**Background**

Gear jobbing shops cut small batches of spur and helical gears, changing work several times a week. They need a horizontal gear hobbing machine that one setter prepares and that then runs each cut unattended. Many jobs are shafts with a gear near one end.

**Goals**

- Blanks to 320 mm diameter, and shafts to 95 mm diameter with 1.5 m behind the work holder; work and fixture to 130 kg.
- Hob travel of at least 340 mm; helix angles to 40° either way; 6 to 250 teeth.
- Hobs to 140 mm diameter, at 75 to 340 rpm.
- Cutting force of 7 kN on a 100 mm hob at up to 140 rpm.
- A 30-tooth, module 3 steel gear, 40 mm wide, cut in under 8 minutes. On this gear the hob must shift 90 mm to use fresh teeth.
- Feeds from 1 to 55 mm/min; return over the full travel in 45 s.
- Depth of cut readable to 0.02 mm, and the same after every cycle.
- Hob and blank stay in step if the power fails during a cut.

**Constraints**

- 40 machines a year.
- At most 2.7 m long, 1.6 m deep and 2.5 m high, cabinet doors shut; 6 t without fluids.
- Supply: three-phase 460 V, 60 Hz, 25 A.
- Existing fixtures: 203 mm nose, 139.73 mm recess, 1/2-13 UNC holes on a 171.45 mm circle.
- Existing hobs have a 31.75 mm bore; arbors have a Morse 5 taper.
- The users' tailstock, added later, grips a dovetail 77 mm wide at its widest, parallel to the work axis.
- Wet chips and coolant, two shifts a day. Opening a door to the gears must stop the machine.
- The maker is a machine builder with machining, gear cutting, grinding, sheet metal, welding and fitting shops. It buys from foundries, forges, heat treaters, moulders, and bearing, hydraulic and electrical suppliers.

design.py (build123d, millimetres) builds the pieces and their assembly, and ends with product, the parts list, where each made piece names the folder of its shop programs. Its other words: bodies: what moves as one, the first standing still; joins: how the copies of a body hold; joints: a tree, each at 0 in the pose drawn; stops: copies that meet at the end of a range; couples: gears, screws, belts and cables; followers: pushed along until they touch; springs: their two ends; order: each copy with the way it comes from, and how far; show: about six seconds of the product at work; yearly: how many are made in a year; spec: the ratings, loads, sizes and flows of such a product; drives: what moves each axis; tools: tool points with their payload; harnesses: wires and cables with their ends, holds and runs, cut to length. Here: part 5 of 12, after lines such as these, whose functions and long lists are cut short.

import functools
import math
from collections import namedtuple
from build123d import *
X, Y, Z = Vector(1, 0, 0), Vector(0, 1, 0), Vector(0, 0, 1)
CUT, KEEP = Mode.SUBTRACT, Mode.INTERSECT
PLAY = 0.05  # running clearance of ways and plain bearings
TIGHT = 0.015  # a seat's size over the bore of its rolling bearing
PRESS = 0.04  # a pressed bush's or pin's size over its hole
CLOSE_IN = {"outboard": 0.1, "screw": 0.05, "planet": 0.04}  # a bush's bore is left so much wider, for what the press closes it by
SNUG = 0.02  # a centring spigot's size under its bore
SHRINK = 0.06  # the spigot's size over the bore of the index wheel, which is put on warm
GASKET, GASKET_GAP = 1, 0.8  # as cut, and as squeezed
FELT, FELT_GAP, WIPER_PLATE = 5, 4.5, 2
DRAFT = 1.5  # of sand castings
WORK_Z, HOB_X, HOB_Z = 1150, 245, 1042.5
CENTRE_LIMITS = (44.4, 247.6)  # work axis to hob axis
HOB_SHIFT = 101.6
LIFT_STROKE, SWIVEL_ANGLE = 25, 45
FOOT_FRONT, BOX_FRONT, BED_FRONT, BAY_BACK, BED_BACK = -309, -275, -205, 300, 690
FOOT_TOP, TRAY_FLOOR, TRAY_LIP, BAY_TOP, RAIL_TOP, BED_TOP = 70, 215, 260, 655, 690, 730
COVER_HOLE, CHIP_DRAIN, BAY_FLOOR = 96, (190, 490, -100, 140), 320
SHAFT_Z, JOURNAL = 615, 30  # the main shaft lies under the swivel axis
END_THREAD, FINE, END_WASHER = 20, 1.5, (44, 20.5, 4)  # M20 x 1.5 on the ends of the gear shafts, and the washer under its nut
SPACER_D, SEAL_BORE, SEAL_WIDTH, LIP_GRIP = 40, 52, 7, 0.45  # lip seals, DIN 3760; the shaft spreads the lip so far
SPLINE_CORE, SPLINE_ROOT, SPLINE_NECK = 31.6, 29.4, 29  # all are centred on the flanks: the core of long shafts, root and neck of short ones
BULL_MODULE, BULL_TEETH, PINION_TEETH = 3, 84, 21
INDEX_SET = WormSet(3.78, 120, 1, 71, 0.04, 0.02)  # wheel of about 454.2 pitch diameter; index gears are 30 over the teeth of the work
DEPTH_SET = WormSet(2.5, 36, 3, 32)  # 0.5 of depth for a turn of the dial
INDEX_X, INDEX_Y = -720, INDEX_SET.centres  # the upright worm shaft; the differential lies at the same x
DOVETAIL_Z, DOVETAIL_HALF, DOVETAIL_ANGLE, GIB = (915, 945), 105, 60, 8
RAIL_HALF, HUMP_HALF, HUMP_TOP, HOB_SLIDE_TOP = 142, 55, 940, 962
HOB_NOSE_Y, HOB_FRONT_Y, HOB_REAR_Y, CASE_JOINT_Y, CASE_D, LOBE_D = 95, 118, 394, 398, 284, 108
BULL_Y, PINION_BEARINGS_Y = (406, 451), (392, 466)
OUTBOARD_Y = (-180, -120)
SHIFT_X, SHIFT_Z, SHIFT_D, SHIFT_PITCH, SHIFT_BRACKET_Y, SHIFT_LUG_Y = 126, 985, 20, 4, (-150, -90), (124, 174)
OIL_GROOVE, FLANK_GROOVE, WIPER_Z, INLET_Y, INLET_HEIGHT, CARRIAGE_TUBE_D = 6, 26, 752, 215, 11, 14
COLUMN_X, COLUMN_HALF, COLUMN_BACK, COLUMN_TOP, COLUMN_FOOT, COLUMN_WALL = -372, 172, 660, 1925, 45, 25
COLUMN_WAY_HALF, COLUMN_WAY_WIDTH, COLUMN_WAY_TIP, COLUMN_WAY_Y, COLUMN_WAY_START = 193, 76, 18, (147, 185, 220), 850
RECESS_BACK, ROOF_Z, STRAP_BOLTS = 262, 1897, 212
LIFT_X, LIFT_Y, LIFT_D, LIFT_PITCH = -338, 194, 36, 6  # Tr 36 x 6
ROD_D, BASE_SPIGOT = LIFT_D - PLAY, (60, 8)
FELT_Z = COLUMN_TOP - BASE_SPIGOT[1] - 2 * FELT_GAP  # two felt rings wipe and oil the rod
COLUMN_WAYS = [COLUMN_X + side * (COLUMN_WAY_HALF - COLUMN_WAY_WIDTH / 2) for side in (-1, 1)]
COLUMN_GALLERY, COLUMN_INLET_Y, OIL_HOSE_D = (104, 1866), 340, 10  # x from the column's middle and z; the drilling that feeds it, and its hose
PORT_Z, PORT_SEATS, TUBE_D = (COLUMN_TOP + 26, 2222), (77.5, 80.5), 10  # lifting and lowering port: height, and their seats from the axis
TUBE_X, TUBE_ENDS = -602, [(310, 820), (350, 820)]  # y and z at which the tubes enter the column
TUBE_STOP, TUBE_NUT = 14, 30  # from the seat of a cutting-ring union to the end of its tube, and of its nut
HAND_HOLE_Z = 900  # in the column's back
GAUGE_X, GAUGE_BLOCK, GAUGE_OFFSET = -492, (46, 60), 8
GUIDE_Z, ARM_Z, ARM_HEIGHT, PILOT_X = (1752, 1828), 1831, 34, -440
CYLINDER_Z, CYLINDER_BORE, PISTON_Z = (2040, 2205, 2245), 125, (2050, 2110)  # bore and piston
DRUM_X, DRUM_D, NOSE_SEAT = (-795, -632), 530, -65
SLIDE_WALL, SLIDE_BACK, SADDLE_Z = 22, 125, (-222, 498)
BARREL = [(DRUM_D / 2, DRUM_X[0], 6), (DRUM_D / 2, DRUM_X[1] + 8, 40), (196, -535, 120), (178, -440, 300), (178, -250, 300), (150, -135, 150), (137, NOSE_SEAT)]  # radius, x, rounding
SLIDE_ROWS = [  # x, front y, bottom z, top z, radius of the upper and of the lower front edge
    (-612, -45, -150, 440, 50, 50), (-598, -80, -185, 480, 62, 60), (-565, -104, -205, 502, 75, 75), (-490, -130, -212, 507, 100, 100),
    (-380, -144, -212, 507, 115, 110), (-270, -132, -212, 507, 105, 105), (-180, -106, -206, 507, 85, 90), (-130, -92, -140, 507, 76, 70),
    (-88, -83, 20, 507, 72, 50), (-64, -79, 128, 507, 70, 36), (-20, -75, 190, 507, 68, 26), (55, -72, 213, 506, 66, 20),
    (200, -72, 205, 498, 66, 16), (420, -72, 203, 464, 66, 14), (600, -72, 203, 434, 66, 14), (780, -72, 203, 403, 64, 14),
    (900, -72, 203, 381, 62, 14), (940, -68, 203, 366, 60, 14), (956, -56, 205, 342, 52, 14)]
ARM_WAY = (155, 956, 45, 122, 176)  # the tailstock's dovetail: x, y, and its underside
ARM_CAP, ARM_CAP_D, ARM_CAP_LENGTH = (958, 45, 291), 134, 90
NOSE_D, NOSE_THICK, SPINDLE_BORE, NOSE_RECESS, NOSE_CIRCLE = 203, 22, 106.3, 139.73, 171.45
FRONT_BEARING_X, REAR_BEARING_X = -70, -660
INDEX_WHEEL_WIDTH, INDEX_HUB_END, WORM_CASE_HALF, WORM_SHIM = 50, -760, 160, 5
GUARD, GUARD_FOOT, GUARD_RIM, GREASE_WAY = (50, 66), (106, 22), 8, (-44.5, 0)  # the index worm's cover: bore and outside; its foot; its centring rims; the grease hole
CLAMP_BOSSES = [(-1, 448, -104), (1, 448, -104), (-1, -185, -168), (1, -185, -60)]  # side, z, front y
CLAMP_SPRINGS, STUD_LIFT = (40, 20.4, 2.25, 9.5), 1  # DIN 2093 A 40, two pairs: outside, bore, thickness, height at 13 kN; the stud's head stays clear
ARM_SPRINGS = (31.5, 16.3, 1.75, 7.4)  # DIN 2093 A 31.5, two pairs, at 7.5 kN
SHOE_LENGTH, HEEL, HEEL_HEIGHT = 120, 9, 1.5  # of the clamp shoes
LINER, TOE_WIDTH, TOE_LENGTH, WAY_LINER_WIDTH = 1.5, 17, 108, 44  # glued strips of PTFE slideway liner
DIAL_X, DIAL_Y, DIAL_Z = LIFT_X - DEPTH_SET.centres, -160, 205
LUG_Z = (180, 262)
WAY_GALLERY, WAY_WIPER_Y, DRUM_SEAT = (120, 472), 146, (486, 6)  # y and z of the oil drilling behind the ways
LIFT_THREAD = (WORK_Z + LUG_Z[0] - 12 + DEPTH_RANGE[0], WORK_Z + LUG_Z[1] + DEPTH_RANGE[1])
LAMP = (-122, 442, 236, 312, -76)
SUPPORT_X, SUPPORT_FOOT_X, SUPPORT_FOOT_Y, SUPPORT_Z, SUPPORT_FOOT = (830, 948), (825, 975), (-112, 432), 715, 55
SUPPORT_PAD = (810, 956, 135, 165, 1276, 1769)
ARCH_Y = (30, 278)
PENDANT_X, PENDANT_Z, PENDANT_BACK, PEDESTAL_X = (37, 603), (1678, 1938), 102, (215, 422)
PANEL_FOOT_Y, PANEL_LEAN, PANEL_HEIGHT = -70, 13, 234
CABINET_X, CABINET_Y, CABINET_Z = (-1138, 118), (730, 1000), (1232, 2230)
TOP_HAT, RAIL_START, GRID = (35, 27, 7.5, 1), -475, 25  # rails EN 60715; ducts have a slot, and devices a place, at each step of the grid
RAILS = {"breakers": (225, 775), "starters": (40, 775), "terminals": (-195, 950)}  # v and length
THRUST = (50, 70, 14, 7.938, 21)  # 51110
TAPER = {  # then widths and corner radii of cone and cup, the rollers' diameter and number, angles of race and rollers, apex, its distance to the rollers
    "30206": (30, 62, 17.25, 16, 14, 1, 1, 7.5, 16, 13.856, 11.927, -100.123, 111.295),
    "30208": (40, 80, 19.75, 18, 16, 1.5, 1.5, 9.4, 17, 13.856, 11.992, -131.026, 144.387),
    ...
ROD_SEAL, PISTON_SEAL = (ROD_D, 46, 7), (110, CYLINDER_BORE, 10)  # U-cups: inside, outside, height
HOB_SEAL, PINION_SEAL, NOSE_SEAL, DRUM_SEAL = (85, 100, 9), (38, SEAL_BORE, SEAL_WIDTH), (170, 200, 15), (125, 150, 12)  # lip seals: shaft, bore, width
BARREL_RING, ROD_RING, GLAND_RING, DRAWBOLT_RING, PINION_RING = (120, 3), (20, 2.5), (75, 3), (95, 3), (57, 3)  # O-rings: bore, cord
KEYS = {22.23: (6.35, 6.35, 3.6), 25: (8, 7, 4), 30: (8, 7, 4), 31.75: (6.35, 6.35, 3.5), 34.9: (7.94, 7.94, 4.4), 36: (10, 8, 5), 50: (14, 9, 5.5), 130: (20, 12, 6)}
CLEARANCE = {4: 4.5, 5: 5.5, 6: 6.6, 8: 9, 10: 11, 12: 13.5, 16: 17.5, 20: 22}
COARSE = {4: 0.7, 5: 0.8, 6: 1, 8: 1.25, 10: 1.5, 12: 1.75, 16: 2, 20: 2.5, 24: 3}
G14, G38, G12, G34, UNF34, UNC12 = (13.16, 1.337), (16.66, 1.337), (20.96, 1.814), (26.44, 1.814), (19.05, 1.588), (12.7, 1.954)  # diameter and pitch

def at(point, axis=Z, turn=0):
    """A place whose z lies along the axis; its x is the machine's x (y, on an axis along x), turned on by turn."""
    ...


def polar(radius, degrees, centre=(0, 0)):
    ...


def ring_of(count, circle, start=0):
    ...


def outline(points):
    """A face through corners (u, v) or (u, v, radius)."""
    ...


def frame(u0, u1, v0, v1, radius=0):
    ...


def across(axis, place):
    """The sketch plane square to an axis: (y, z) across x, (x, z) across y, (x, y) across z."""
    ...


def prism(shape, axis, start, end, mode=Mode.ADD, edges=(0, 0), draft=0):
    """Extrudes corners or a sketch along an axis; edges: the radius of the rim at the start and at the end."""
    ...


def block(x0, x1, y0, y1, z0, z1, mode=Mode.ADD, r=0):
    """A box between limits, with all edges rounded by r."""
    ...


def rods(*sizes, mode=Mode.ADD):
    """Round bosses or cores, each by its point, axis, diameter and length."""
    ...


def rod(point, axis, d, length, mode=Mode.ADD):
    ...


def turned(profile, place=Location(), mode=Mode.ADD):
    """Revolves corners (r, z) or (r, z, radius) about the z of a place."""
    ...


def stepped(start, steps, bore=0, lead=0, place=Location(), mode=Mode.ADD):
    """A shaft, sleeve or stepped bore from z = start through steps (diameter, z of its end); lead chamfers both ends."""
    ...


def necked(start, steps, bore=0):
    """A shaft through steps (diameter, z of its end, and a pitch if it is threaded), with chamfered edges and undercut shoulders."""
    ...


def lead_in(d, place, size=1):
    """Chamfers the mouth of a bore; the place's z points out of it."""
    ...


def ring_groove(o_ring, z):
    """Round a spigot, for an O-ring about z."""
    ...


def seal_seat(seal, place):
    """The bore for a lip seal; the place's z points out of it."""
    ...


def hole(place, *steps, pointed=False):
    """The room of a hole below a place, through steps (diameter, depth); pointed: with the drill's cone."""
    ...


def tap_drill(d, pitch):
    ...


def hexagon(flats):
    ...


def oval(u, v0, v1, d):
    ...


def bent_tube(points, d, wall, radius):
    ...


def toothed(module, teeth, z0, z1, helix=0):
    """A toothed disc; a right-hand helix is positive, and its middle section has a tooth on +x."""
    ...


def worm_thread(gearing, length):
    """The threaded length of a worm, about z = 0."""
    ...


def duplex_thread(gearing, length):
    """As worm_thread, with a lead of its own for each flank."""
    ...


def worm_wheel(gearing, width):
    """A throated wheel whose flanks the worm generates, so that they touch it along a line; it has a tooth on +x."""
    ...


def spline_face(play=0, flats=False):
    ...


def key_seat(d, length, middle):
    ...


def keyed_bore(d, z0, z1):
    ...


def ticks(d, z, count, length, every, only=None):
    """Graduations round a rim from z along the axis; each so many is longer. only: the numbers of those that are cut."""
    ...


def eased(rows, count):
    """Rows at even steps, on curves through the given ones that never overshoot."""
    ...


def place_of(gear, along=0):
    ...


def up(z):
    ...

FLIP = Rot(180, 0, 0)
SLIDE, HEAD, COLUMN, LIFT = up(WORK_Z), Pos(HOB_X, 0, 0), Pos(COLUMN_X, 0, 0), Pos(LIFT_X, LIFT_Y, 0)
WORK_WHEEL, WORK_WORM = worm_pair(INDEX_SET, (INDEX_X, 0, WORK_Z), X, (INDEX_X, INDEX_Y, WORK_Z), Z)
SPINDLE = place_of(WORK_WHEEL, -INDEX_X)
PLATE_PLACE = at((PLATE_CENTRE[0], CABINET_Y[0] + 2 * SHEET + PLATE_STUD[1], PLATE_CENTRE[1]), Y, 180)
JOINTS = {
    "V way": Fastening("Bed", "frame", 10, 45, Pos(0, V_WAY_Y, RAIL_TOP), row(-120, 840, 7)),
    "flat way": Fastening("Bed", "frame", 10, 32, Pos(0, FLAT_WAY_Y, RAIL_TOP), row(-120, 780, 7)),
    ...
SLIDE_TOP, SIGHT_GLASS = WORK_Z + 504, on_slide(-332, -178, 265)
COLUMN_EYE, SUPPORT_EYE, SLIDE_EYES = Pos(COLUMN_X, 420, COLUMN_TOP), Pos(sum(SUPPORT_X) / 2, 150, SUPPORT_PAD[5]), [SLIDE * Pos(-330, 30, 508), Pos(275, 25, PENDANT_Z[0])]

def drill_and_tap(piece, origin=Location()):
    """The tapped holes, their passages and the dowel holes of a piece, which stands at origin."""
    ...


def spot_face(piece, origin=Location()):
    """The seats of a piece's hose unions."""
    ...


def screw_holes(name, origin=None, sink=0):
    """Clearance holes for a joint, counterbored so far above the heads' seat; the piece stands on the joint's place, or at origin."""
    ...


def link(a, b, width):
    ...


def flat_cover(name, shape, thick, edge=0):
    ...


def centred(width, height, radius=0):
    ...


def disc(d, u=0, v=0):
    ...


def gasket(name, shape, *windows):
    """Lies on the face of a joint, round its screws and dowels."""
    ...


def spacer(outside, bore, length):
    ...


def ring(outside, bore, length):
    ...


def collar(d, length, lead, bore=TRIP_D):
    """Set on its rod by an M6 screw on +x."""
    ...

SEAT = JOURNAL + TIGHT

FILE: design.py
def make_outboard():
    half, rise = (OUTBOARD_Y[1] - OUTBOARD_Y[0]) / 2, HOB_Z - HOB_SLIDE_TOP
    side = [(100, 0), (100, 24, 4), (72, 36, 10), (70, rise + 12, 12), (36, rise + 68, 14)]
    with BuildPart() as support:
        prism(side + [(-p[0], *p[1:]) for p in side[::-1]], "y", -half, half)
        turned([(0, 0), (68, 0), (68, half + 8, 3), (58, half + 8), (58, half - 4), (0, half - 4)], at((0, 0, rise), -Y))
        stepped(-half, [(70, half - 4), (116, half + 8)], place=at((0, 0, rise), -Y), mode=CUT)
        block(-KEYS[50][0] / 2, KEYS[50][0] / 2, -half, half, 0, 4, CUT)
        screw_holes("outboard", sink=120)
        drill_and_tap("Outboard", JOINTS["outboard"].place)
    return support.part


def make_outboard_bush():
    half = (OUTBOARD_Y[1] - OUTBOARD_Y[0]) / 2
    with BuildPart() as bush:
        necked(-half, [(70 + 2 * PRESS, half - 4), (100, half + 6)], 55 + CLOSE_IN["outboard"])
        rod((0, 0, 0), Y, 4, 40, CUT)  # for grease
    return bush.part


def make_hob_nose_cap():
    with BuildPart() as cap:
        stepped(-2, [(TAPER["30212"][1] - PLAY, 0), (152, 12)], HOB_SEAL[0] + 1, 0.5)
        stepped(-2, [(105, 0), (HOB_SEAL[1], HOB_SEAL[2] + 1)], mode=CUT)
        screw_holes("hob nose cap", sink=10)
    return cap.part


def make_bull_gear():
    with BuildPart() as gear:
        toothed(BULL_MODULE, BULL_TEETH, *BULL_Y)
        rod((0, 0, HOB_REAR_Y), Z, 66, BULL_Y[0] - HOB_REAR_Y)
        keyed_bore(50, HOB_REAR_Y, BULL_Y[1])
    return gear.part


PINION_SPLINES, PINION_Y = (-13, 190), (BULL_Y[0] - 2, BULL_Y[1] + 2)


def make_pinion_shaft():
    front, rear = PINION_BEARINGS_Y
    with BuildPart() as shaft:
        necked(PINION_SPLINES[0] - 2, [(SPLINE_NECK, 215), (PINION_SEAL[0], front - 25), (40 + TIGHT, front), (50, BULL_Y[1] - 5), (40, rear), (SEAT, rear + 18)])
        prism(spline_face(PLAY, flats=True), "z", *PINION_SPLINES)
        toothed(BULL_MODULE, PINION_TEETH, *PINION_Y)
    return shaft.part


def make_shift_bracket():
    half, rise = (SHIFT_BRACKET_Y[1] - SHIFT_BRACKET_Y[0]) / 2, SHIFT_Z - DOVETAIL_Z[1]
    with BuildPart() as bracket:
        block(-16, 16, -half, half, 0, 12)
        prism([(-16, 0), (16, 0), (16, rise + 18, 14), (-16, rise + 18, 14)], "y", -14, 14)
        rod((0, -half, rise), Y, SHIFT_D + 0.1, 2 * half, CUT)
        screw_holes("shift bracket")
    return bracket.part


SHIFT_DIAL_Y = sum(SHIFT_BRACKET_Y) / 2 - 14 - PLAY
SHIFT_THREAD, SHIFT_SQUARE = (SHIFT_LUG_Y[0] - HOB_SHIFT / 2, SHIFT_LUG_Y[1] + HOB_SHIFT / 2), 11
SHIFT_COLLARS = (SHIFT_DIAL_Y + 35 + 2 * PLAY, SHIFT_THREAD[0] - 7, SHIFT_THREAD[1] + 7)


def make_shift_screw():
    with BuildPart() as screw:
        stepped(SHIFT_DIAL_Y - 22, [(SHIFT_D, SHIFT_THREAD[1] + 14)], lead=1)
        prism(outline(centred(SHIFT_SQUARE, SHIFT_SQUARE)) & disc(SHIFT_SQUARE + 3.5), "z", SHIFT_DIAL_Y - 42, SHIFT_DIAL_Y - 22)
    return screw.part


def make_shift_collar():
    return collar(34, 14, 0.5, SHIFT_D)


SHIFT_TICKS = (38, 0, 20, 4, 5)  # 0.2 of shift each


def make_shift_dial():
    with BuildPart() as dial:
        stepped(0, [(SHIFT_TICKS[0], 20)], SHIFT_D, 1)
        ticks(*SHIFT_TICKS)
        rod((0, 0, 12), X, 6, 20, CUT)
    return dial.part


PIPE_X, PIPE_Z, PIPE_D, PIPE_ENDS = 178, 1025, 26.9, (150, 660, 830)  # from y, to y, down to z


def make_pipe_clamp():
    with BuildPart() as clamp:
        prism(centred(36, 76, 8), "z", 0, 82)
        rod((-20, 0, PIPE_X - 122), X, PIPE_D, 40, CUT)
        rod((0, 0, 82), -Z, 6, 20, CUT)  # set screw
        screw_holes("pipe clamp", sink=20)
    return clamp.part


PIPE_LENGTH, PIPE_BORE, PIPE_THREAD = PIPE_ENDS[1] - 20 - PIPE_ENDS[0], 20.5, 24


def make_coolant_pipe():
    with BuildPart() as pipe:
        stepped(0, [(G34[0], PIPE_THREAD), (PIPE_D, PIPE_LENGTH - PIPE_THREAD), (G34[0], PIPE_LENGTH)], PIPE_BORE, 1)
    return pipe.part


# ---------------------------------------------------------------- column, lift and end support

def column_way(side, play=0):
    """The section of one upright V way, about the column's middle."""
    middle, (tip, base, _) = side * (COLUMN_WAY_HALF - COLUMN_WAY_WIDTH / 2), COLUMN_WAY_Y
    return [(middle - COLUMN_WAY_WIDTH / 2, base - play), (middle - COLUMN_WAY_TIP / 2, tip - play), (middle + COLUMN_WAY_TIP / 2, tip - play), (middle + COLUMN_WAY_WIDTH / 2, base - play)]


RECESS_HALF = COLUMN_WAY_HALF - COLUMN_WAY_WIDTH


@functools.cache
def column_casting():
    wall, flange = COLUMN_WALL, COLUMN_WAY_Y[2]
    with BuildPart() as column:
        prism([(-COLUMN_HALF, 245), (COLUMN_HALF, 245), (COLUMN_HALF, COLUMN_BACK, 30), (-COLUMN_HALF, COLUMN_BACK, 30)], "z", BED_TOP, COLUMN_TOP)
        prism(frame(-212, 212, 245, BED_BACK - 5, 25), "z", BED_TOP, BED_TOP + COLUMN_FOOT)
        prism([*column_way(-1), *column_way(1), (COLUMN_WAY_HALF, flange), (COLUMN_HALF, flange), (COLUMN_HALF, 250), (-COLUMN_HALF, 250), (-COLUMN_HALF, flange),
               (-COLUMN_WAY_HALF, flange)], "z", COLUMN_WAY_START, COLUMN_TOP)
        prism(frame(-RECESS_HALF, RECESS_HALF, COLUMN_WAY_START - 30, ROOF_Z, 12), "y", 100, RECESS_BACK, CUT)
        rod((LIFT_X - COLUMN_X, LIFT_Y, ROOF_Z), Z, 160, COLUMN_TOP - ROOF_Z)
        floors = (BED_TOP - 30, 1100, 1500, ROOF_Z + 20)
        for z0, z1 in zip(floors, floors[1:]):  # three cells
            block(wall - COLUMN_HALF, COLUMN_HALF - wall, RECESS_BACK + wall + 5, COLUMN_BACK - wall, z0, z1 - 20, CUT, r=15)
        prism(frame(-80, 80, 350, 575, 50), "z", BED_TOP, ROOF_Z - 50, CUT)
        block(COLUMN_GALLERY[0] - 15, COLUMN_HALF - 20, RECESS_BACK + wall, 384, COLUMN_GALLERY[1] - 16, ROOF_Z)
        block(20 - COLUMN_HALF, COLUMN_GALLERY[0], RECESS_BACK + wall, COLUMN_INLET_Y + 20, COLUMN_GALLERY[1] - 16, ROOF_Z)  # for the oil drillings
        rod((0, COLUMN_EYE.position.Y, ROOF_Z), -Z, 64, 24)
        rod((0, COLUMN_BACK, HAND_HOLE_Z), -Y, COVER_HOLE, wall + 5, CUT)  # for the hoses of the lift
    return column.part


def make_column():
    with BuildPart() as column:
        add(column_casting())
        stepped(ROOF_Z, [(LIFT_D + 2, FELT_Z), (BASE_SPIGOT[0], COLUMN_TOP)], place=COLUMN.inverse() * LIFT, mode=CUT)
        screw_holes("column", COLUMN)
        screw_holes("cylinder base", COLUMN, sink=14)
        drill_and_tap("Column", COLUMN)
        spot_face("Column", COLUMN)
    return column.part


PISTON_SEALS, ROD_SEAL_Z = [up(PISTON_Z[0] + 14) * FLIP, up(PISTON_Z[1] - 14)], CYLINDER_Z[0] - 2
BARREL_RINGS, ROD_RING_Z = (CYLINDER_Z[0] + 3.5, CYLINDER_Z[1] - 5), PISTON_Z[0] + 15
PORT_FACE = 22  # spot faces of the ports
STOP_LAND = 64  # the piston comes down on it: the datum of the depth of cut


def make_rod_felt():
    return ring(BASE_SPIGOT[0], ROD_D, FELT)


def make_cylinder_base():
    top = CYLINDER_Z[0] + 8
    with BuildPart() as base:
        stepped(COLUMN_TOP - BASE_SPIGOT[1], [(BASE_SPIGOT[0] - PLAY, COLUMN_TOP), (158, CYLINDER_Z[0] - 18), (164, CYLINDER_Z[0]), (CYLINDER_BORE - PLAY, top), (STOP_LAND, PISTON_Z[0])], LIFT_D, 1)
        add([hole(at((-PORT_SEATS[0], 0, PORT_Z[0]), X), (PORT_FACE, 5)), hole(Pos(-40, 0, top), (10, top - PORT_Z[0] + 5))], mode=CUT)
        stepped(ROD_SEAL_Z, [(ROD_SEAL[1], ROD_SEAL_Z + ROD_SEAL[2] + 0.3), (ROD_SEAL[1] - 1.6, PISTON_Z[0])], mode=CUT)
        ring_groove(BARREL_RING, BARREL_RINGS[0])
        drill_and_tap("Cylinder base", LIFT)
    return base.part


def make_cylinder_barrel():
    with BuildPart() as barrel:
        stepped(CYLINDER_Z[0], [(172, CYLINDER_Z[1])], CYLINDER_BORE, 2)
        for place in (up(CYLINDER_Z[0]) * FLIP, up(CYLINDER_Z[1])):
            lead_in(CYLINDER_BORE, place)
        screw_holes("cylinder cap", LIFT)
    return barrel.part


def make_cylinder_cap():
    with BuildPart() as cap:
        stepped(PISTON_Z[1] + LIFT_STROKE, [(100, CYLINDER_Z[1] - 10), (CYLINDER_BORE - PLAY, CYLINDER_Z[1]), (164, CYLINDER_Z[2])], lead=2)
        stepped(PISTON_Z[1], [(60, CYLINDER_Z[1] - 20), (12, PORT_Z[1] + 6)], mode=CUT)
        add(hole(at((-PORT_SEATS[1], 0, PORT_Z[1]), X), (PORT_FACE, 5)), mode=CUT)
        drill_and_tap("Cylinder cap", LIFT)
        ring_groove(BARREL_RING, BARREL_RINGS[1])
        screw_holes("cylinder cap", LIFT, sink=30)
    return cap.part


def make_piston():
    with BuildPart() as piston:
        lip, (low, high) = PISTON_SEAL[0] + 3, (place.position.Z for place in PISTON_SEALS)
        stepped(PISTON_Z[0], [(lip, low), (CYLINDER_BORE - 0.1, high), (lip, PISTON_Z[1])], 24, 2)
        for place in PISTON_SEALS:
            turned(frame(PISTON_SEAL[0] / 2, CYLINDER_BORE, 0, PISTON_SEAL[2] + 0.3), place, CUT)
    return piston.part


def make_lift_screw():
    with BuildPart() as screw:
        necked(LIFT_THREAD[0] - 12, [(30, LIFT_THREAD[0], FINE), (LIFT_D, LIFT_THREAD[1]), (ROD_D, PISTON_Z[0]), (24 - SNUG, PISTON_Z[1] - 3), (END_THREAD, PISTON_Z[1] + 24, FINE)])
        ring_groove(ROD_RING, ROD_RING_Z)
    return screw.part


def make_lift_collar():
    return collar(58, 26, 2, LIFT_D)


def blended(radius, *shapes):
    """The shapes as one face, with its inside corners rounded."""
    with BuildSketch() as sketch:
        for shape in shapes:
            add(outline(shape) if isinstance(shape, list) else shape)
        face = sketch.face()
        fillet([v for v in sketch.vertices() if sum(face.is_inside(Vector(v) + Vector(spot)) for spot in ring_of(36, 0.2, 1)) > 19], radius)
    return sketch.sketch


def make_guide_block():
    half, out = (GUIDE_Z[1] - GUIDE_Z[0]) / 2, RECESS_BACK - LIFT_Y
    with BuildPart() as guide:
        prism(blended(8.5, frame(-50, 50, 0, out + 10), disc(52, 0, out)), "y", -half, half)
        prism(centred(100, 2 * half, 14), "z", 0, 2 * out, KEEP)
        rod((0, -half, out), Y, LIFT_D, 2 * half, CUT)
        screw_holes("guide block", sink=10)
    return guide.part


PILOT_Y = RECESS_BACK - 36
ARM_TIP, ARM_SLIT = (PILOT_X - LIFT_X, PILOT_Y - LIFT_Y), frame(0, 50, -1, 1)
ARM_NOSE = 14
ARM_SIDE = [(ARM_TIP[0] - 20, 0), (44, 0, 14), (44, ARM_HEIGHT, 14), (-30, ARM_HEIGHT), (ARM_TIP[0] + 16, ARM_NOSE, 20), (ARM_TIP[0] - 20, ARM_NOSE)]


def stop_arm_face():
    return blended(9, link((0, 0), ARM_TIP, 26), disc(56), frame(0, 44, -19, 19))


def make_stop_arm():
    """Clamped on the lift screw, clear of the guide block: it works the pilot valve's stem, which keeps the screw from turning."""
    with BuildPart() as arm:
        prism(stop_arm_face(), "z", 0, ARM_HEIGHT)
        prism(ARM_SIDE, "y", -60, 60, KEEP)
        rod((0, 0, 0), Z, LIFT_D, ARM_HEIGHT, CUT)
        rod((*ARM_TIP, 0), Z, CLEARANCE[8], ARM_HEIGHT, CUT)
        prism(ARM_SLIT, "z", 0, ARM_HEIGHT, CUT)
        screw_holes("arm pinch", LIFT * up(ARM_Z), sink=20)
        drill_and_tap("Stop arm", LIFT * up(ARM_Z))
    return arm.part


def make_gauge_block():
    width, height = GAUGE_BLOCK
    with BuildPart() as part:
        prism(centred(width, width, 4), "z", 0, height)
        screw_holes("gauge block", sink=10)
        drill_and_tap("Gauge block", JOINTS["gauge block"].place)
    return part.part


def down_the_column(y, z):
    return [(TUBE_X, y, z), (COLUMN_X - COLUMN_HALF - TUBE_STOP, y, z)]


def lift_tube_path():
    x, (y, z) = GAUGE_X - GAUGE_BLOCK[0] / 2, TUBE_ENDS[0]
    return [(x - TUBE_STOP, LIFT_Y, PORT_Z[0]), (x - 55, LIFT_Y, PORT_Z[0]), (x - 55, LIFT_Y + 45, 2020), (TUBE_X, y, 2020), *down_the_column(y, z)], TUBE_D, 1, 20


def make_lift_tube():
    return bent_tube(*lift_tube_path())


def lower_tube_path():
    y, z = TUBE_ENDS[1]
    return [(LIFT_X - PORT_SEATS[1] - TUBE_STOP, LIFT_Y, PORT_Z[1]), (-540, LIFT_Y, PORT_Z[1]), (-540, LIFT_Y, 2080), (-490, y - 50, 2040), (-490, y, 1945), (TUBE_X, y, 1945),
            *down_the_column(y, z)], TUBE_D, 1, 25


def make_lower_tube():
    return bent_tube(*lower_tube_path())


def make_column_plate():
    return flat_cover("column plate", centred(148, 92, 4), 1.5)


@functools.cache
def end_support_casting():
    (x0, x1), (y0, y1), foot = SUPPORT_X, SUPPORT_FOOT_Y, SUPPORT_Z + SUPPORT_FOOT
    pad_x0, pad_x1, pad_y0, pad_y1, pad_z0, top = SUPPORT_PAD
    back = [(y1 - 8, foot - 5), (412, 1300, 2400), (366, 1600, 500), (292, top - 2, 130)]
    front = [(152, pad_z0 + 20), (150, 1110, 330), (20, 925, 500), (-76, 830, 60), (-78, foot - 5)]
    arch = [(ARCH_Y[0], SUPPORT_Z), (ARCH_Y[0], 806, 22), (150, 826, 240), (ARCH_Y[1], 788, 42), (ARCH_Y[1], SUPPORT_Z)]
    rim = [(-40, foot - 5), (0, 846, 70), (150, 880, 300), (305, 826, 90), (335, foot - 5)]
    with BuildPart() as support:
        prism([*back, (-200, top - 2), (-200, foot - 5)], "x", x0, x1)
        fillet([e for e in support.edges() if e.bounding_box().size.X < 1e-3 and e.center().Y > -199 and e.center().Z > foot], 42)
        prism([*front, (-200, foot - 5), (-200, top), (152, top)], "x", x0, x1, CUT)
        prism(frame(*SUPPORT_FOOT_X, y0, y1, 40), "z", SUPPORT_Z, foot, edges=(0, 6))
        prism(rim, "x", x0 + 1, x1 + 12, edges=(0, 8))
        block(pad_x0, pad_x1, pad_y0, pad_y1, pad_z0, top)
        prism(arch, "x", *SUPPORT_FOOT_X, CUT)
        prism([(60, foot), (385, foot), (372, 1400, 600), (300, 1700, 60), (185, 1700, 20), (178, 1080, 300), (60, 915, 40)], "x", x0 + 22, x1 - 22, CUT)  # cored
    return support.part


def make_end_support():
    with BuildPart() as support:
        add(end_support_casting())
        rod((885, SUPPORT_FOOT_Y[0], 880), Y, 14, 200, CUT)  # vent of the core
        screw_holes("support", Location(), sink=110)
        drill_and_tap("End support")
    return support.part


# ---------------------------------------------------------------- work slide with its overarm, about the spindle nose

def slide_section(x, y0, z0, z1, upper, lower, y1, rear):
    face = outline([(y0, z0, lower), (y1, z0, 6), (y1, z1, rear), (y0, z1, upper)]).face()
    return across("x", x) * face.outer_wire()


@functools.cache
def slide_body(wall=0):
    """Head and overarm as one flowing body; with a wall, the room inside."""
    rows = SLIDE_ROWS[2:7] + [(x - 40, *rest) for x, *rest in SLIDE_ROWS[8:11]] + SLIDE_ROWS[11:-2] if wall else SLIDE_ROWS
    return Solid.make_loft([slide_section(x, y0 + wall, z0 + wall, z1 - wall, upper - wall, max(lower - wall, 8), SLIDE_BACK - wall, 30 - wall)
                            for x, y0, z0, z1, upper, lower in (rows if wall else eased(rows, 44))], ruled=bool(wall))


def pad(name, shape, flare=0, depth=70):
    """A raised seat behind a cover on the slide's front."""
    place = SLIDE.inverse() * JOINTS[name].place
    face = (outline(shape) if isinstance(shape, list) else shape).face()
    extrude(place * face, depth, dir=Y, taper=-flare)


DIAMOND = [(-86, 0, 18), (0, -70, 48), (86, 0, 18), (0, 70, 48)]
TOP_COVER = [(-54, -50, 22), (54, -50, 22), (54, 54, 46), (-54, 54, 46)]
HAND_COVER = [(-112, -68, 22), (112, -68, 22), (112, 68, 22), (48, 68), (48, 47, 20), (-66, 47, 20), (-66, 68), (-112, 68, 22)]
ARM_FLANGE = [(-84, -86, 8), (84, -86, 8), (84, 60, 20), (0, 76, 150), (-84, 60, 20)]
ARM_DOVETAIL = [(y + side * u, ARM_WAY[4] + v) for y, side in ((ARM_WAY[3], -1), (ARM_WAY[2], 1)) for u, v in ((12, 47), (12, 21), (0, 0))[::side]]
WORK_AXIS = at((0, 0, 0), X)
RELIEF_HALF, RELIEF_Y, LEAD_WAY = RECESS_HALF - 8, 140, 32
ARM_VALVE_LEAD = JOINTS["arm valve"].place * Pos(0, -12)
HAND = JOINTS["hand cover"].place.position - Z * WORK_Z
OIL_WINDOW_X, OIL_WINDOW_ANGLE, OIL_DAM = -126, 42, [(25, 112), (108, 50), (108, 145), (25, 145)]
HAND_HOLE = frame(HAND.X - 78, HAND.X + 78, HAND.Z - 44, HAND.Z + 34, 20)


@functools.cache
def work_slide_casting():
    (x0, x1), r, wall = DRUM_X, DRUM_D / 2, SLIDE_WALL
    with BuildPart() as slide:
        add(slide_body())
        turned([(0, x0), *BARREL, (0, NOSE_SEAT)], WORK_AXIS)  # drum and barrel run into the head without a fillet
        # saddle and worm case
        with BuildPart():
            prism(frame(COLUMN_X - STRAP_BOLTS - 24, COLUMN_X + STRAP_BOLTS + 24, *SADDLE_Z, 14), "y", 70, COLUMN_WAY_Y[2])
            rod((INDEX_X, INDEX_Y, -WORM_CASE_HALF), Z, 128, 2 * WORM_CASE_HALF)
        # seats of the covers, bosses of the clamp studs and of the dial
        with BuildPart():
            pad("hand cover", centred(228, 140, 24), 8)
            pad("top cover", TOP_COVER, 0, 120)
            pad("sump cover", disc(108), 0, 120)
            pad("name plate", centred(208, 246, 22), 8)
            pad("arm cover", DIAMOND, 0, 40)
            pad("arm plug", disc(66), 0, 20)
            pad("end plate", centred(172, 112, 12), 14, 62)
            pad("lamp", centred(LAMP[1] - LAMP[0], LAMP[3] - LAMP[2], 8), 0, 15)
            pad("arm valve", frame(-46, 46, -26, 8, 6), 0, 60)
            for side, z, y in CLAMP_BOSSES:
                turned([(0, 0), (42, 0, 8), (42, 75 - y), (0, 75 - y)], at((COLUMN_X + side * STRAP_BOLTS, y, z), Y))
            turned([(0, 0), (53, 0, 2), (60, 60), (0, 60)], at((DIAL_X, DIAL_Y, DIAL_Z), Y))
            rod(SIGHT_GLASS.position - Z * WORK_Z, Y, 42, 40)
        # pedestal of the pendant, tailstock way and the pad that bears on the end support
        with BuildPart():
            prism(frame(*PEDESTAL_X, -28, 78, 12), "z", 400, PENDANT_Z[0] - WORK_Z)
            prism(ARM_DOVETAIL, "x", ARM_WAY[0], ARM_WAY[1] - 8)
            block(765, SUPPORT_PAD[1] - 4, SLIDE_BACK - 30, SUPPORT_PAD[2] - PLAY, 212, 338)
            prism([(ARM_CAP[1] + u, ARM_CAP[2] + v, radius) for u, v, radius in ARM_FLANGE], "x", ARM_CAP[0] - 40, ARM_CAP[0])
        # cored out, with a tube round the spindle and columns round the studs
        add(slide_body(wall), mode=CUT)
        turned([(0, x0), (r - wall - 2, x0), (r - wall - 2, x1, 25), (176, -545, 60), (156, -440), (156, -250), (0, -250)], WORK_AXIS, CUT)
        with BuildPart():
            stepped(REAR_BEARING_X, [(250, REAR_BEARING_X + 56), (232, -200), (256, NOSE_SEAT - 1)], place=WORK_AXIS)
            rods(*[((COLUMN_X + side * STRAP_BOLTS, y + 10, z), Y, 56, 110 - y) for side, z, y in CLAMP_BOSSES])
            prism([(-120, -196, 90), (110, -196), (110, 300), (-120, 300)], "x", -500, -478)
            block(COLUMN_X - STRAP_BOLTS - 20, COLUMN_X + STRAP_BOLTS, SLIDE_BACK - 12, COLUMN_WAY_Y[2], -190, 190)
            prism([(170, -112), (222, -112), (246, -40), (246, 40), (222, 112), (170, 112)], "x", x1, COLUMN_X - STRAP_BOLTS)
            rod((DIAL_X, DIAL_Y + 10, DIAL_Z), Y, 76, 270)
        with BuildPart(mode=CUT):
            for x in (150, 400, 650):
                prism(frame(x - 40, x + 40, -30, 40, 25), "z", 190, 250)
            prism(frame(PEDESTAL_X[0] + 85, PEDESTAL_X[1] - wall, -6, 56, 10), "z", 400, PENDANT_Z[0] - WORK_Z - 26)
            prism(frame(COLUMN_X - 80, COLUMN_X + 80, 310, 440, 30), "y", 60, COLUMN_WAY_Y[2])
            block(COLUMN_X - RELIEF_HALF, COLUMN_X + RELIEF_HALF, RELIEF_Y, r, SADDLE_Z[0] - 20, SADDLE_Z[1] + 20)
            block(COLUMN_X - STRAP_BOLTS - 26, COLUMN_X, COLUMN_WAY_Y[2], r, *SADDLE_Z)
        with BuildPart():
            prism(frame(DIAL_X - 36, LIFT_X + 62, 120, RECESS_BACK - 6, 10), "z", LUG_Z[0] - 8, LUG_Z[1])
            rod(SLIDE_EYES[0].position - Z * (WORK_Z + 10), -Z, 56, 38)
            # the spindle oil runs down to the valley between tube and back wall; a dam turns it in behind the front bearing, and it flows on through the rear one
            prism(OIL_DAM, "x", OIL_WINDOW_X - 32, OIL_WINDOW_X - 14)
        # hand hole, vent and oil window of the spindle's tube, and ways for the leads
        with BuildPart(mode=CUT):
            prism(HAND_HOLE, "y", HAND.Y, -60)
            rods(((REAR_BEARING_X + 75, 0, 80), Z, 32, 55), ((OIL_WINDOW_X, *polar(80, OIL_WINDOW_ANGLE)), Vector(0, *polar(1, OIL_WINDOW_ANGLE)), 24, 54))
            add([hole(SLIDE.inverse() * JOINTS[name].place * up(1), (LEAD_WAY, depth)) for name, depth in (("pendant", 80), ("lamp", 35), ("junction box", 30))])
            add(hole(SLIDE.inverse() * ARM_VALVE_LEAD * up(1), (16, 56)))
    return slide.part


def slide_guide(side):
    """The room for one way of the column and its two liners, across z."""
    tip, base, flange = COLUMN_WAY_Y
    wider = LINER * math.hypot((COLUMN_WAY_WIDTH - COLUMN_WAY_TIP) / 2, base - tip) / (base - tip)
    way = [(x + out * wider, y) for (x, y), out in zip(column_way(side, PLAY), (-1, -1, 1, 1))]
    inner, outer = side * (RELIEF_HALF - 1), side * (COLUMN_WAY_HALF + 2)
    return [(COLUMN_X + x, y) for x, y in [(inner, flange + 1), (inner, base - PLAY), *way[::side], (outer, base - PLAY), (outer, flange + 1)]]


WAY_GROOVE_Z, NUT_CAP_SEAT = (SADDLE_Z[0] + 30, WAY_GALLERY[1]), frame(LIFT_X - 58, LIFT_X + 63, LUG_Z[0] - 9, LUG_Z[0])


def make_work_slide():
    (z0, z1), (tip, _, flange) = SADDLE_Z, COLUMN_WAY_Y
    front, rear, worm = TAPER["32028"], TAPER["32026"], TAPER["30208"]
    with BuildPart() as slide:
        add(work_slide_casting())
        with BuildPart(mode=CUT):
            for side, x in zip((-1, 1), COLUMN_WAYS):
                prism(slide_guide(side), "z", z0 - 20, z1 + 20)
                prism(oval(x, *WAY_GROOVE_Z, OIL_GROOVE), "y", tip, tip - 2)
                rod((x, tip, WAY_GALLERY[1]), -Y, 4, tip - WAY_GALLERY[0])
            prism(NUT_CAP_SEAT, "y", RELIEF_Y, RECESS_BACK)
            stepped(DRUM_X[0], [(DRUM_SEAT[0], DRUM_X[0] + DRUM_SEAT[1]), (rear[1], REAR_BEARING_X + rear[2]), (186, FRONT_BEARING_X - front[2] - 10), (196, FRONT_BEARING_X - front[2]),
                                (front[1], NOSE_SEAT), (276, 0)], place=WORK_AXIS)
            stepped(-WORM_CASE_HALF - 30, [(130, -WORM_CASE_HALF), (worm[1], -60), (88, WORM_CASE_HALF), (130, WORM_CASE_HALF + 30)], place=Pos(INDEX_X, INDEX_Y))
            stepped(LUG_Z[0], [(102, DIAL_Z + 14), (THRUST[1] + 1, DIAL_Z + 12 + THRUST[2]), (50, LUG_Z[1])], place=LIFT)
            stepped(DIAL_Y, [(42, LIFT_Y + 30), (20, RECESS_BACK)], place=at((DIAL_X, 0, DIAL_Z), Y))
            add([hole(at((COLUMN_X + side * STRAP_BOLTS, y - 60, z), -Y), (60, 60), (CLAMP_SPRINGS[0] + 1, 60 + CLAMP_SPRINGS[3] - STUD_LIFT), (CLEARANCE[20], 60 + flange - y))
                 for side, z, y in CLAMP_BOSSES])
            block(LAMP[0] - 1, LAMP[1] + 1, -130, LAMP[4], LAMP[2] - 1, LAMP[3] + 1)
            stepped(-100, [(50, 0), (110, 20)], place=SLIDE.inverse() * JOINTS["sump cover"].place)
            add(hole(SLIDE.inverse() * JOINTS["arm valve"].place * Pos(0, -14), (12, 70)))  # for its lead
        drill_and_tap("Work slide", SLIDE)
        spot_face("Work slide", SLIDE)
    return slide.part


def liner_seat(side, flank):
    """The middle of a way's left (0) or right (1) flank; z points into the slide."""
    a, b = (Vector(COLUMN_X + x, y, sum(SADDLE_Z) / 2) for x, y in column_way(side, PLAY)[2 * flank:][:2])
    return SLIDE * Location(Plane((a + b) / 2, x_dir=b - a, z_dir=(b - a).cross(Z)))


def make_way_liner():
    with BuildPart() as liner:
        prism(centred(WAY_LINER_WIDTH, SADDLE_Z[1] - SADDLE_Z[0]), "z", 0, LINER)
    return liner.part


def make_toe_liner():
    with BuildPart() as liner:
        block(0, TOE_WIDTH, -TOE_LENGTH / 2, TOE_LENGTH / 2, 0, LINER)
    return liner.part


def slide_wiper(z0, z1, gap):
    """Round a way of the column, clear of it by gap."""
    way = [(x + COLUMN_X - COLUMN_WAYS[1], y - WAY_WIPER_Y) for x, y in column_way(1, gap)]
    with BuildPart() as part:
        prism(frame(-45, 45, -10, way[0][1], 3), "z", z0, z1)
        prism(way, "z", z0, z1, CUT)
        screw_holes("slide wiper 1")
    return part.part


def make_slide_wiper():
    return slide_wiper(0, FELT, 0)


def make_slide_wiper_plate():
    return slide_wiper(FELT_GAP, FELT_GAP + WIPER_PLATE, 1.5)


STRAP_SECTION, WAY_EDGE = (-24, STRAP_BOLTS - COLUMN_HALF - 2, 30), STRAP_BOLTS - COLUMN_WAY_HALF  # from the line of the screws toward the column; thickness
STRAP_HALF = (CLAMP_BOSSES[0][1] - CLAMP_BOSSES[2][1] - SHOE_LENGTH) / 2 - 0.5


def make_slide_strap():
    """Hooks behind a way of the column, and keeps the shoes at its ends from turning; its +x points to the column."""
    outer, inner, thick = STRAP_SECTION
    with BuildPart() as strap:
        prism(frame(outer, inner, -STRAP_HALF, STRAP_HALF, 6), "z", 0, thick)
        block(WAY_EDGE - 2, 60, -STRAP_HALF, STRAP_HALF, 0, PLAY, CUT)
        screw_holes("slide strap 1", sink=20)
    return strap.part


def make_clamp_shoe():
    """A lever with its heel on the saddle and its lined toe behind the way: the stud's springs draw the slide into the V, with 5 kN a shoe."""
    outer, inner, thick = STRAP_SECTION
    with BuildPart() as shoe:
        prism(frame(outer, inner, -SHOE_LENGTH / 2, SHOE_LENGTH / 2, 6), "z", 0, thick)
        block(outer + HEEL, inner, -SHOE_LENGTH / 2, SHOE_LENGTH / 2, 0, LINER, CUT)
        rod((0, 0, 0), Z, 20, thick, CUT)
    return shoe.part


STUD_SOCKET = (14, 3, 14)  # flats, floor and top


def clamp_stud(front_y):
    with BuildPart() as stud:
        stepped(front_y - STUD_LIFT - COLUMN_WAY_Y[2] - 28, [(20, 0), (52, STUD_SOCKET[2])], lead=1.5)
        prism(hexagon(STUD_SOCKET[0]), "z", *STUD_SOCKET[1:], CUT)
    return stud.part


def make_upper_stud():
    return clamp_stud(CLAMP_BOSSES[0][2])


def make_long_stud():
    return clamp_stud(CLAMP_BOSSES[2][2])


def make_short_stud():
    return clamp_stud(CLAMP_BOSSES[3][2])


ARM_TOE = (SUPPORT_PAD[0] - JOINTS["arm strap"].place.position.X, 0, SUPPORT_PAD[3] - SUPPORT_PAD[2] + PLAY)


def make_arm_strap():
    """A lever like the clamp shoes: springs under its screws draw the overarm against the pad of the end support."""
    joint = JOINTS["arm strap"]
    (edge, _, thick), half = ARM_TOE, SHOE_LENGTH / 2
    with BuildPart() as strap:
        prism(frame(-20, edge + TOE_WIDTH, -half, half, 5), "z", 0, 54, edges=(0, 4))
        block(edge - 1, edge + TOE_WIDTH, -half, half, 0, thick + LINER, CUT)
        block(HEEL - 20, edge, -half, half, 0, HEEL_HEIGHT, CUT)
        screw_holes("arm strap")
        rods(*[((u, v, joint.grip - ARM_SPRINGS[3]), Z, ARM_SPRINGS[0] + 0.5, 30) for u, v in joint.pattern], mode=CUT)
    return strap.part


SPINDLE_END, HUB_KEY, HUB_BORE = -812, -712, 130
HUB_SEAT, SETTING_RING = HUB_BORE + 2 * TIGHT, (144, 10)  # the rear bearing and the hub are put on warm
NOSE_HOLES, NOSE_TAP = ring_of(8, NOSE_CIRCLE, 22.5), 14  # 1/2-13 UNC


def make_work_spindle():
    with BuildPart() as spindle:
        necked(SPINDLE_END, [(DRUM_SEAL[0], INDEX_HUB_END - 24), (130, INDEX_HUB_END + 4, 2), (HUB_SEAT, REAR_BEARING_X + TAPER["32026"][2] + SETTING_RING[1]),
                             (136, FRONT_BEARING_X - 55), (140 + 2 * TIGHT, FRONT_BEARING_X), (NOSE_SEAL[0], -NOSE_THICK), (NOSE_D, 0)], SPINDLE_BORE)
        rod((0, 0, 0), -Z, NOSE_RECESS, 12, CUT)
        add([hole(Pos(spot), (UNC12[0], NOSE_TAP), (tap_drill(*UNC12), NOSE_TAP + 3.5)) for spot in NOSE_HOLES], mode=CUT)
        key_seat(HUB_BORE, 70, HUB_KEY)
    return spindle.part


def make_setting_ring():
    """Ground to the preload of the spindle's bearings, so that the nut clamps hub, cone and ring hard against the shoulder."""
    return spacer(SETTING_RING[0], HUB_BORE + 0.1, SETTING_RING[1])


NOSE_CAP = -NOSE_SEAT - NOSE_THICK - 1

def make_nose_cap():
    bore, spigot = NOSE_SEAL[0] / 2 + 0.5, (TAPER["32028"][1] - PLAY) / 2
    with BuildPart() as cap:
        turned([(bore, -3), (spigot - 0.5, -3), (spigot, -2.5), (spigot, 0), (135, 0), (135, NOSE_CAP, 5), (bore, NOSE_CAP)])
        seal_seat(NOSE_SEAL, up(NOSE_CAP))
        screw_holes("nose cap", sink=20)
    return cap.part


RIM_SEAT = 310


def make_index_hub():
    web, spigot = INDEX_X + 10, (RIM_SEAT + SHRINK) / 2
    with BuildPart() as hub:
        turned([(0, INDEX_HUB_END), (95, INDEX_HUB_END), (95, web - 14, 8), (spigot - 1, web - 14), (spigot, web - 13), (spigot, web), (192, web), (192, web + 24),
                (95, web + 24, 8), (95, REAR_BEARING_X - 8), (78, REAR_BEARING_X - 8), (78, REAR_BEARING_X), (0, REAR_BEARING_X)])
        keyed_bore(HUB_BORE, INDEX_HUB_END, REAR_BEARING_X)
        drill_and_tap("Index hub", SPINDLE)
    return hub.part


def make_index_wheel():
    half = INDEX_WHEEL_WIDTH / 2
    with BuildPart() as wheel:
        worm_wheel(INDEX_SET, INDEX_WHEEL_WIDTH)
        stepped(-half, [(388, -10), (RIM_SEAT, 10), (388, half)], mode=CUT)
        screw_holes("wheel rim", place_of(WORK_WHEEL))
        drill_and_tap("Index wheel", place_of(WORK_WHEEL))
    return wheel.part


DRUM_HUB = 22


def make_drum_cover():
    bore, spigot, inside, thick = DRUM_SEAL[0] / 2 + 1, DRUM_SEAT[0] / 2 - PLAY, 2 - DRUM_SEAT[1], JOINTS["drum cover"].grip
    with BuildPart() as cover:
        turned([(bore, inside), (spigot - 1, inside), (spigot, inside + 1), (spigot, GASKET_GAP), (DRUM_D / 2 - 2, GASKET_GAP), (DRUM_D / 2 - 2, thick, 3), (110, thick), (95, DRUM_HUB), (bore, DRUM_HUB)])
        seal_seat(DRUM_SEAL, up(inside) * FLIP)
        screw_holes("drum cover")
        drill_and_tap("Drum cover", JOINTS["drum cover"].place)
    return cover.part


def make_drum_gasket():
    return gasket("drum cover", disc(DRUM_D - 12), disc(DRUM_SEAT[0]))


WORM_SHOULDER, INDEX_WORM_LENGTH = 115, 100
WORM_SPLINES = (SHAFT_Z + 55 - (CENTRE_LIMITS[1] + HOB_Z + LIFT_STROKE), -320)


def make_index_worm():
    """Duplex: each millimetre that it is set lower takes 0.02 off the backlash. Its splined tail slides in a mitre in the bed."""
    with BuildPart() as worm:
        necked(WORM_SPLINES[0] - 2, [(SPLINE_CORE, -290), (38, -WORM_CASE_HALF - 24), (SPACER_D, -WORM_SHOULDER - 22), (40 + TIGHT, -WORM_SHOULDER),
                                     (52, WORM_SHOULDER - 8), (79, WORM_SHOULDER - 4), (52, WORM_SHOULDER), (40 + TIGHT, WORM_SHOULDER + 20)])
        prism(spline_face(PLAY), "z", *WORM_SPLINES)
        add(duplex_thread(INDEX_SET, INDEX_WORM_LENGTH))
    return worm.part


def make_worm_cap():
    """Holds the upper bearing of the index worm, in grease that the worm's collar keeps in; the worm goes in through its seat."""
    seat = WORM_SHOULDER + TAPER["30208"][2] - WORM_CASE_HALF
    with BuildPart() as cap:
        stepped(seat - 30, [(88 - SNUG, WORM_SHIM), (126, WORM_SHIM + 12)], lead=1)
        stepped(seat - 30, [(80, seat), (68, 0)], mode=CUT)
        screw_holes("worm cap 1")
        drill_and_tap("Worm cap", JOINTS["worm cap 1"].place)
    return cap.part


def make_worm_shim():
    """One under each cap of the index worm, ground to suit: their sum sets the bearings' preload, their difference the backlash."""
    return flat_shim("worm cap 1", 126, 88.5, WORM_SHIM)


def flat_shim(name, outside, bore, thick):
    with BuildPart() as shim:
        stepped(0, [(outside, thick)], bore)
        screw_holes(name)
    return shim.part


GLAND_RING_Z = -8


def make_worm_gland():
    seat = WORM_SHOULDER + TAPER["30208"][2] - WORM_CASE_HALF
    with BuildPart() as cap:
        stepped(seat, [(80 - PLAY, WORM_SHIM), (126, WORM_SHIM + 12)], SPACER_D + 1, 1)
        stepped(WORM_SHIM + 12, [(GUARD[1] + 10, WORM_SHIM + 12 + GUARD_RIM)], GUARD[1] + 1)
        seal_seat((SPACER_D, SEAL_BORE, SEAL_WIDTH), up(WORM_SHIM + 12))
        ring_groove(GLAND_RING, GLAND_RING_Z)
        rod((0, 0, seat), Z, 68, 4, CUT)
        screw_holes("worm cap 2")
    return cap.part


DEPTH_WHEEL_HALF = 11


def make_depth_nut():
    with BuildPart() as nut:
        toothed(DEPTH_SET.module, DEPTH_SET.teeth, -DEPTH_WHEEL_HALF, DEPTH_WHEEL_HALF, DEPTH_SET.lead_angle)
        stepped(LUG_Z[0] - DIAL_Z - 12, [(50 - PLAY, LUG_Z[0] - DIAL_Z + PLAY), (68, 12), (50 + TIGHT, 17), (50 - PLAY, LUG_Z[1] - DIAL_Z)])
        Cylinder(LIFT_D / 2, 200, mode=CUT)
    return nut.part


def make_nut_cap():
    with BuildPart() as cap:
        prism(centred(112, 106, 10), "z", 0, 12)
        rod((0, 0, 0), Z, 50, 12, CUT)
        screw_holes("nut cap")
    return cap.part


DEPTH_WORM_LENGTH, CRANK_SQUARE = 40, (17, 40, 66)


def make_depth_worm():
    """Its z runs out of the slide's front; a crank goes on the square."""
    worm = DIAL_Y - LIFT_Y
    with BuildPart() as shaft:
        necked(worm - 58, [(20 - PLAY, worm - 30 + PLAY), (25, -40), (34, -30 - PLAY), (25 - PLAY, CRANK_SQUARE[1])])
        add(up(worm) * worm_thread(DEPTH_SET, DEPTH_WORM_LENGTH))
        prism(outline(centred(CRANK_SQUARE[0], CRANK_SQUARE[0])) & disc(22), "z", *CRANK_SQUARE[1:])
    return shaft.part


def make_dial_bush():
    with BuildPart() as bush:
        stepped(-30, [(42 - SNUG, 0), (102, 10)], 25, 1)
        screw_holes("dial bush", sink=10)
    return bush.part


def make_depth_dial():
    with BuildPart() as dial:
        stepped(0, [(70, 13), (46, 28)], 25 - PLAY, 1)
        ticks(70, 0, 50, 6, 5)
        rod((0, 0, 20), X, 6, 30, CUT)
    return dial.part


def arm_cap_room(rim):
    return [(0, rim), (52, rim), (50, ARM_CAP_LENGTH - 16, 6), (0, ARM_CAP_LENGTH - 16)]


def arm_cap_casting(rim=0):
    with BuildPart() as cap:
        prism(ARM_FLANGE, "z", rim, 16, edges=(0, 3), draft=DRAFT)
        turned([(0, 15), (ARM_CAP_D / 2 + 4.5, 15), (ARM_CAP_D / 2, 17, 6), (ARM_CAP_D / 2 - 2, ARM_CAP_LENGTH, 6), (0, ARM_CAP_LENGTH)])
        turned(arm_cap_room(rim), mode=CUT)
    return cap.part


def make_arm_cap():
    """Houses the tailstock's piston where one is fitted."""
    with BuildPart() as cap:
        add(arm_cap_casting())
        screw_holes("arm cap", sink=10)
        drill_and_tap("Arm cap", JOINTS["arm cap"].place)
    return cap.part


ARM_GRIP = at((-86, 0, 7), -X)


def make_arm_bar():
    with BuildPart() as bar:
        prism(frame(ARM_GRIP.position.X, 60, -11, 11, 3), "z", 0, 14)
        add(hole(ARM_GRIP, (8, 14), (tap_drill(8, COARSE[8]), 17)), mode=CUT)
        screw_holes("arm bar", sink=10)
    return bar.part


def make_hand_cover():
    return flat_cover("hand cover", HAND_COVER, 10)


def make_top_cover():
    return flat_cover("top cover", TOP_COVER, 10, 3)


def make_sump_cover():
    with BuildPart() as cover:
        prism(disc(106), "z", GASKET_GAP, GASKET_GAP + 10, edges=(0, 3))
        screw_holes("sump cover", sink=10)
    return cover.part


def make_sump_gasket():
    return gasket("sump cover", disc(106), disc(50))


def make_name_plate():
    return flat_cover("name plate", centred(152, 216, 4), 1.5)


def make_arm_cover():
    return flat_cover("arm cover", DIAMOND, 10, 3)


def make_arm_plug():
    return flat_cover("arm plug", disc(64), 10, 3)


def make_end_plate():
    return flat_cover("end plate", centred(168, 108, 10), 10, 2)


# ---------------------------------------------------------------- pendant and cabinet

def pendant_corners():
    """Round the pendant's section, from the lip behind the panel's foot to the lip behind its top."""
    foot, lean = Vector(PANEL_FOOT_Y, PENDANT_Z[0]), Vector(polar(1, 90 + PANEL_LEAN))
    points = [foot + lean * 21, foot, Vector(PENDANT_BACK, PENDANT_Z[0]), Vector(PENDANT_BACK, PENDANT_Z[1]), Vector(-16, PENDANT_Z[1]),
              foot + lean * PANEL_HEIGHT, foot + lean * (PANEL_HEIGHT - 21)]
    return [(p.X, p.Y) for p in points]


PENDANT_GLAND = at((520, PENDANT_BACK, 1845), Y)
CABINET_GLAND = at((CABINET_X[1], 826, 2125), X)
GLAND_HOLE, DEVICE_HOLE, NECK, NECK_PLAY, CONDUIT_SEAT = 50.5, 22.5, 10, 0.5, 44
# Devices on the rails: width, reach above and below the rail, height of the shoulders and of the front, pitch and marks of the upper and lower terminals
Module = namedtuple("Module", "width above below shoulder front pitch upper lower")
ISOLATOR = Module(124, 48, 48, 70, 110, 24, "1 3 5", "2 4 6")
BREAKERS = {poles: Module(17.8 * poles, 42.5, 42.5, 51.5, 75.5, 17.8, " ".join("135"[:poles]), " ".join("246"[:poles])) for poles in (1, 2, 3)}
STARTER = Module(45, 42.5, 100, 75, 104, 7, "1 3 5 13 A1 A2", "2 4 6 14 95 96")
RELAY = Module(45, 38.5, 38.5, 62, 86, 8, "13 23 33 43 A1", "14 24 34 44 A2")
BREAK_RELAY = RELAY._replace(upper="13 21 33 43 A1", lower="14 22 34 44 A2")
DELAY_RELAY = Module(22.5, 42.5, 42.5, 62, 100, 8, "15 A1", "18 A2")
BLOCK = Module(2 * GRID, 24, 24, 40, 50, 12, "1 2 3 4", "1 2 3 4")
EARTH_BLOCK = BLOCK._replace(pitch=8, upper="1 2 3 4 5 6", lower="1")
END_STOP = Module(9, 22, 22, 28, 40, 0, "", "")


def on_rail(name, u):
    return PLATE_PLACE * Pos(u, RAILS[name][0])


Device = namedtuple("Device", "piece module rail u")
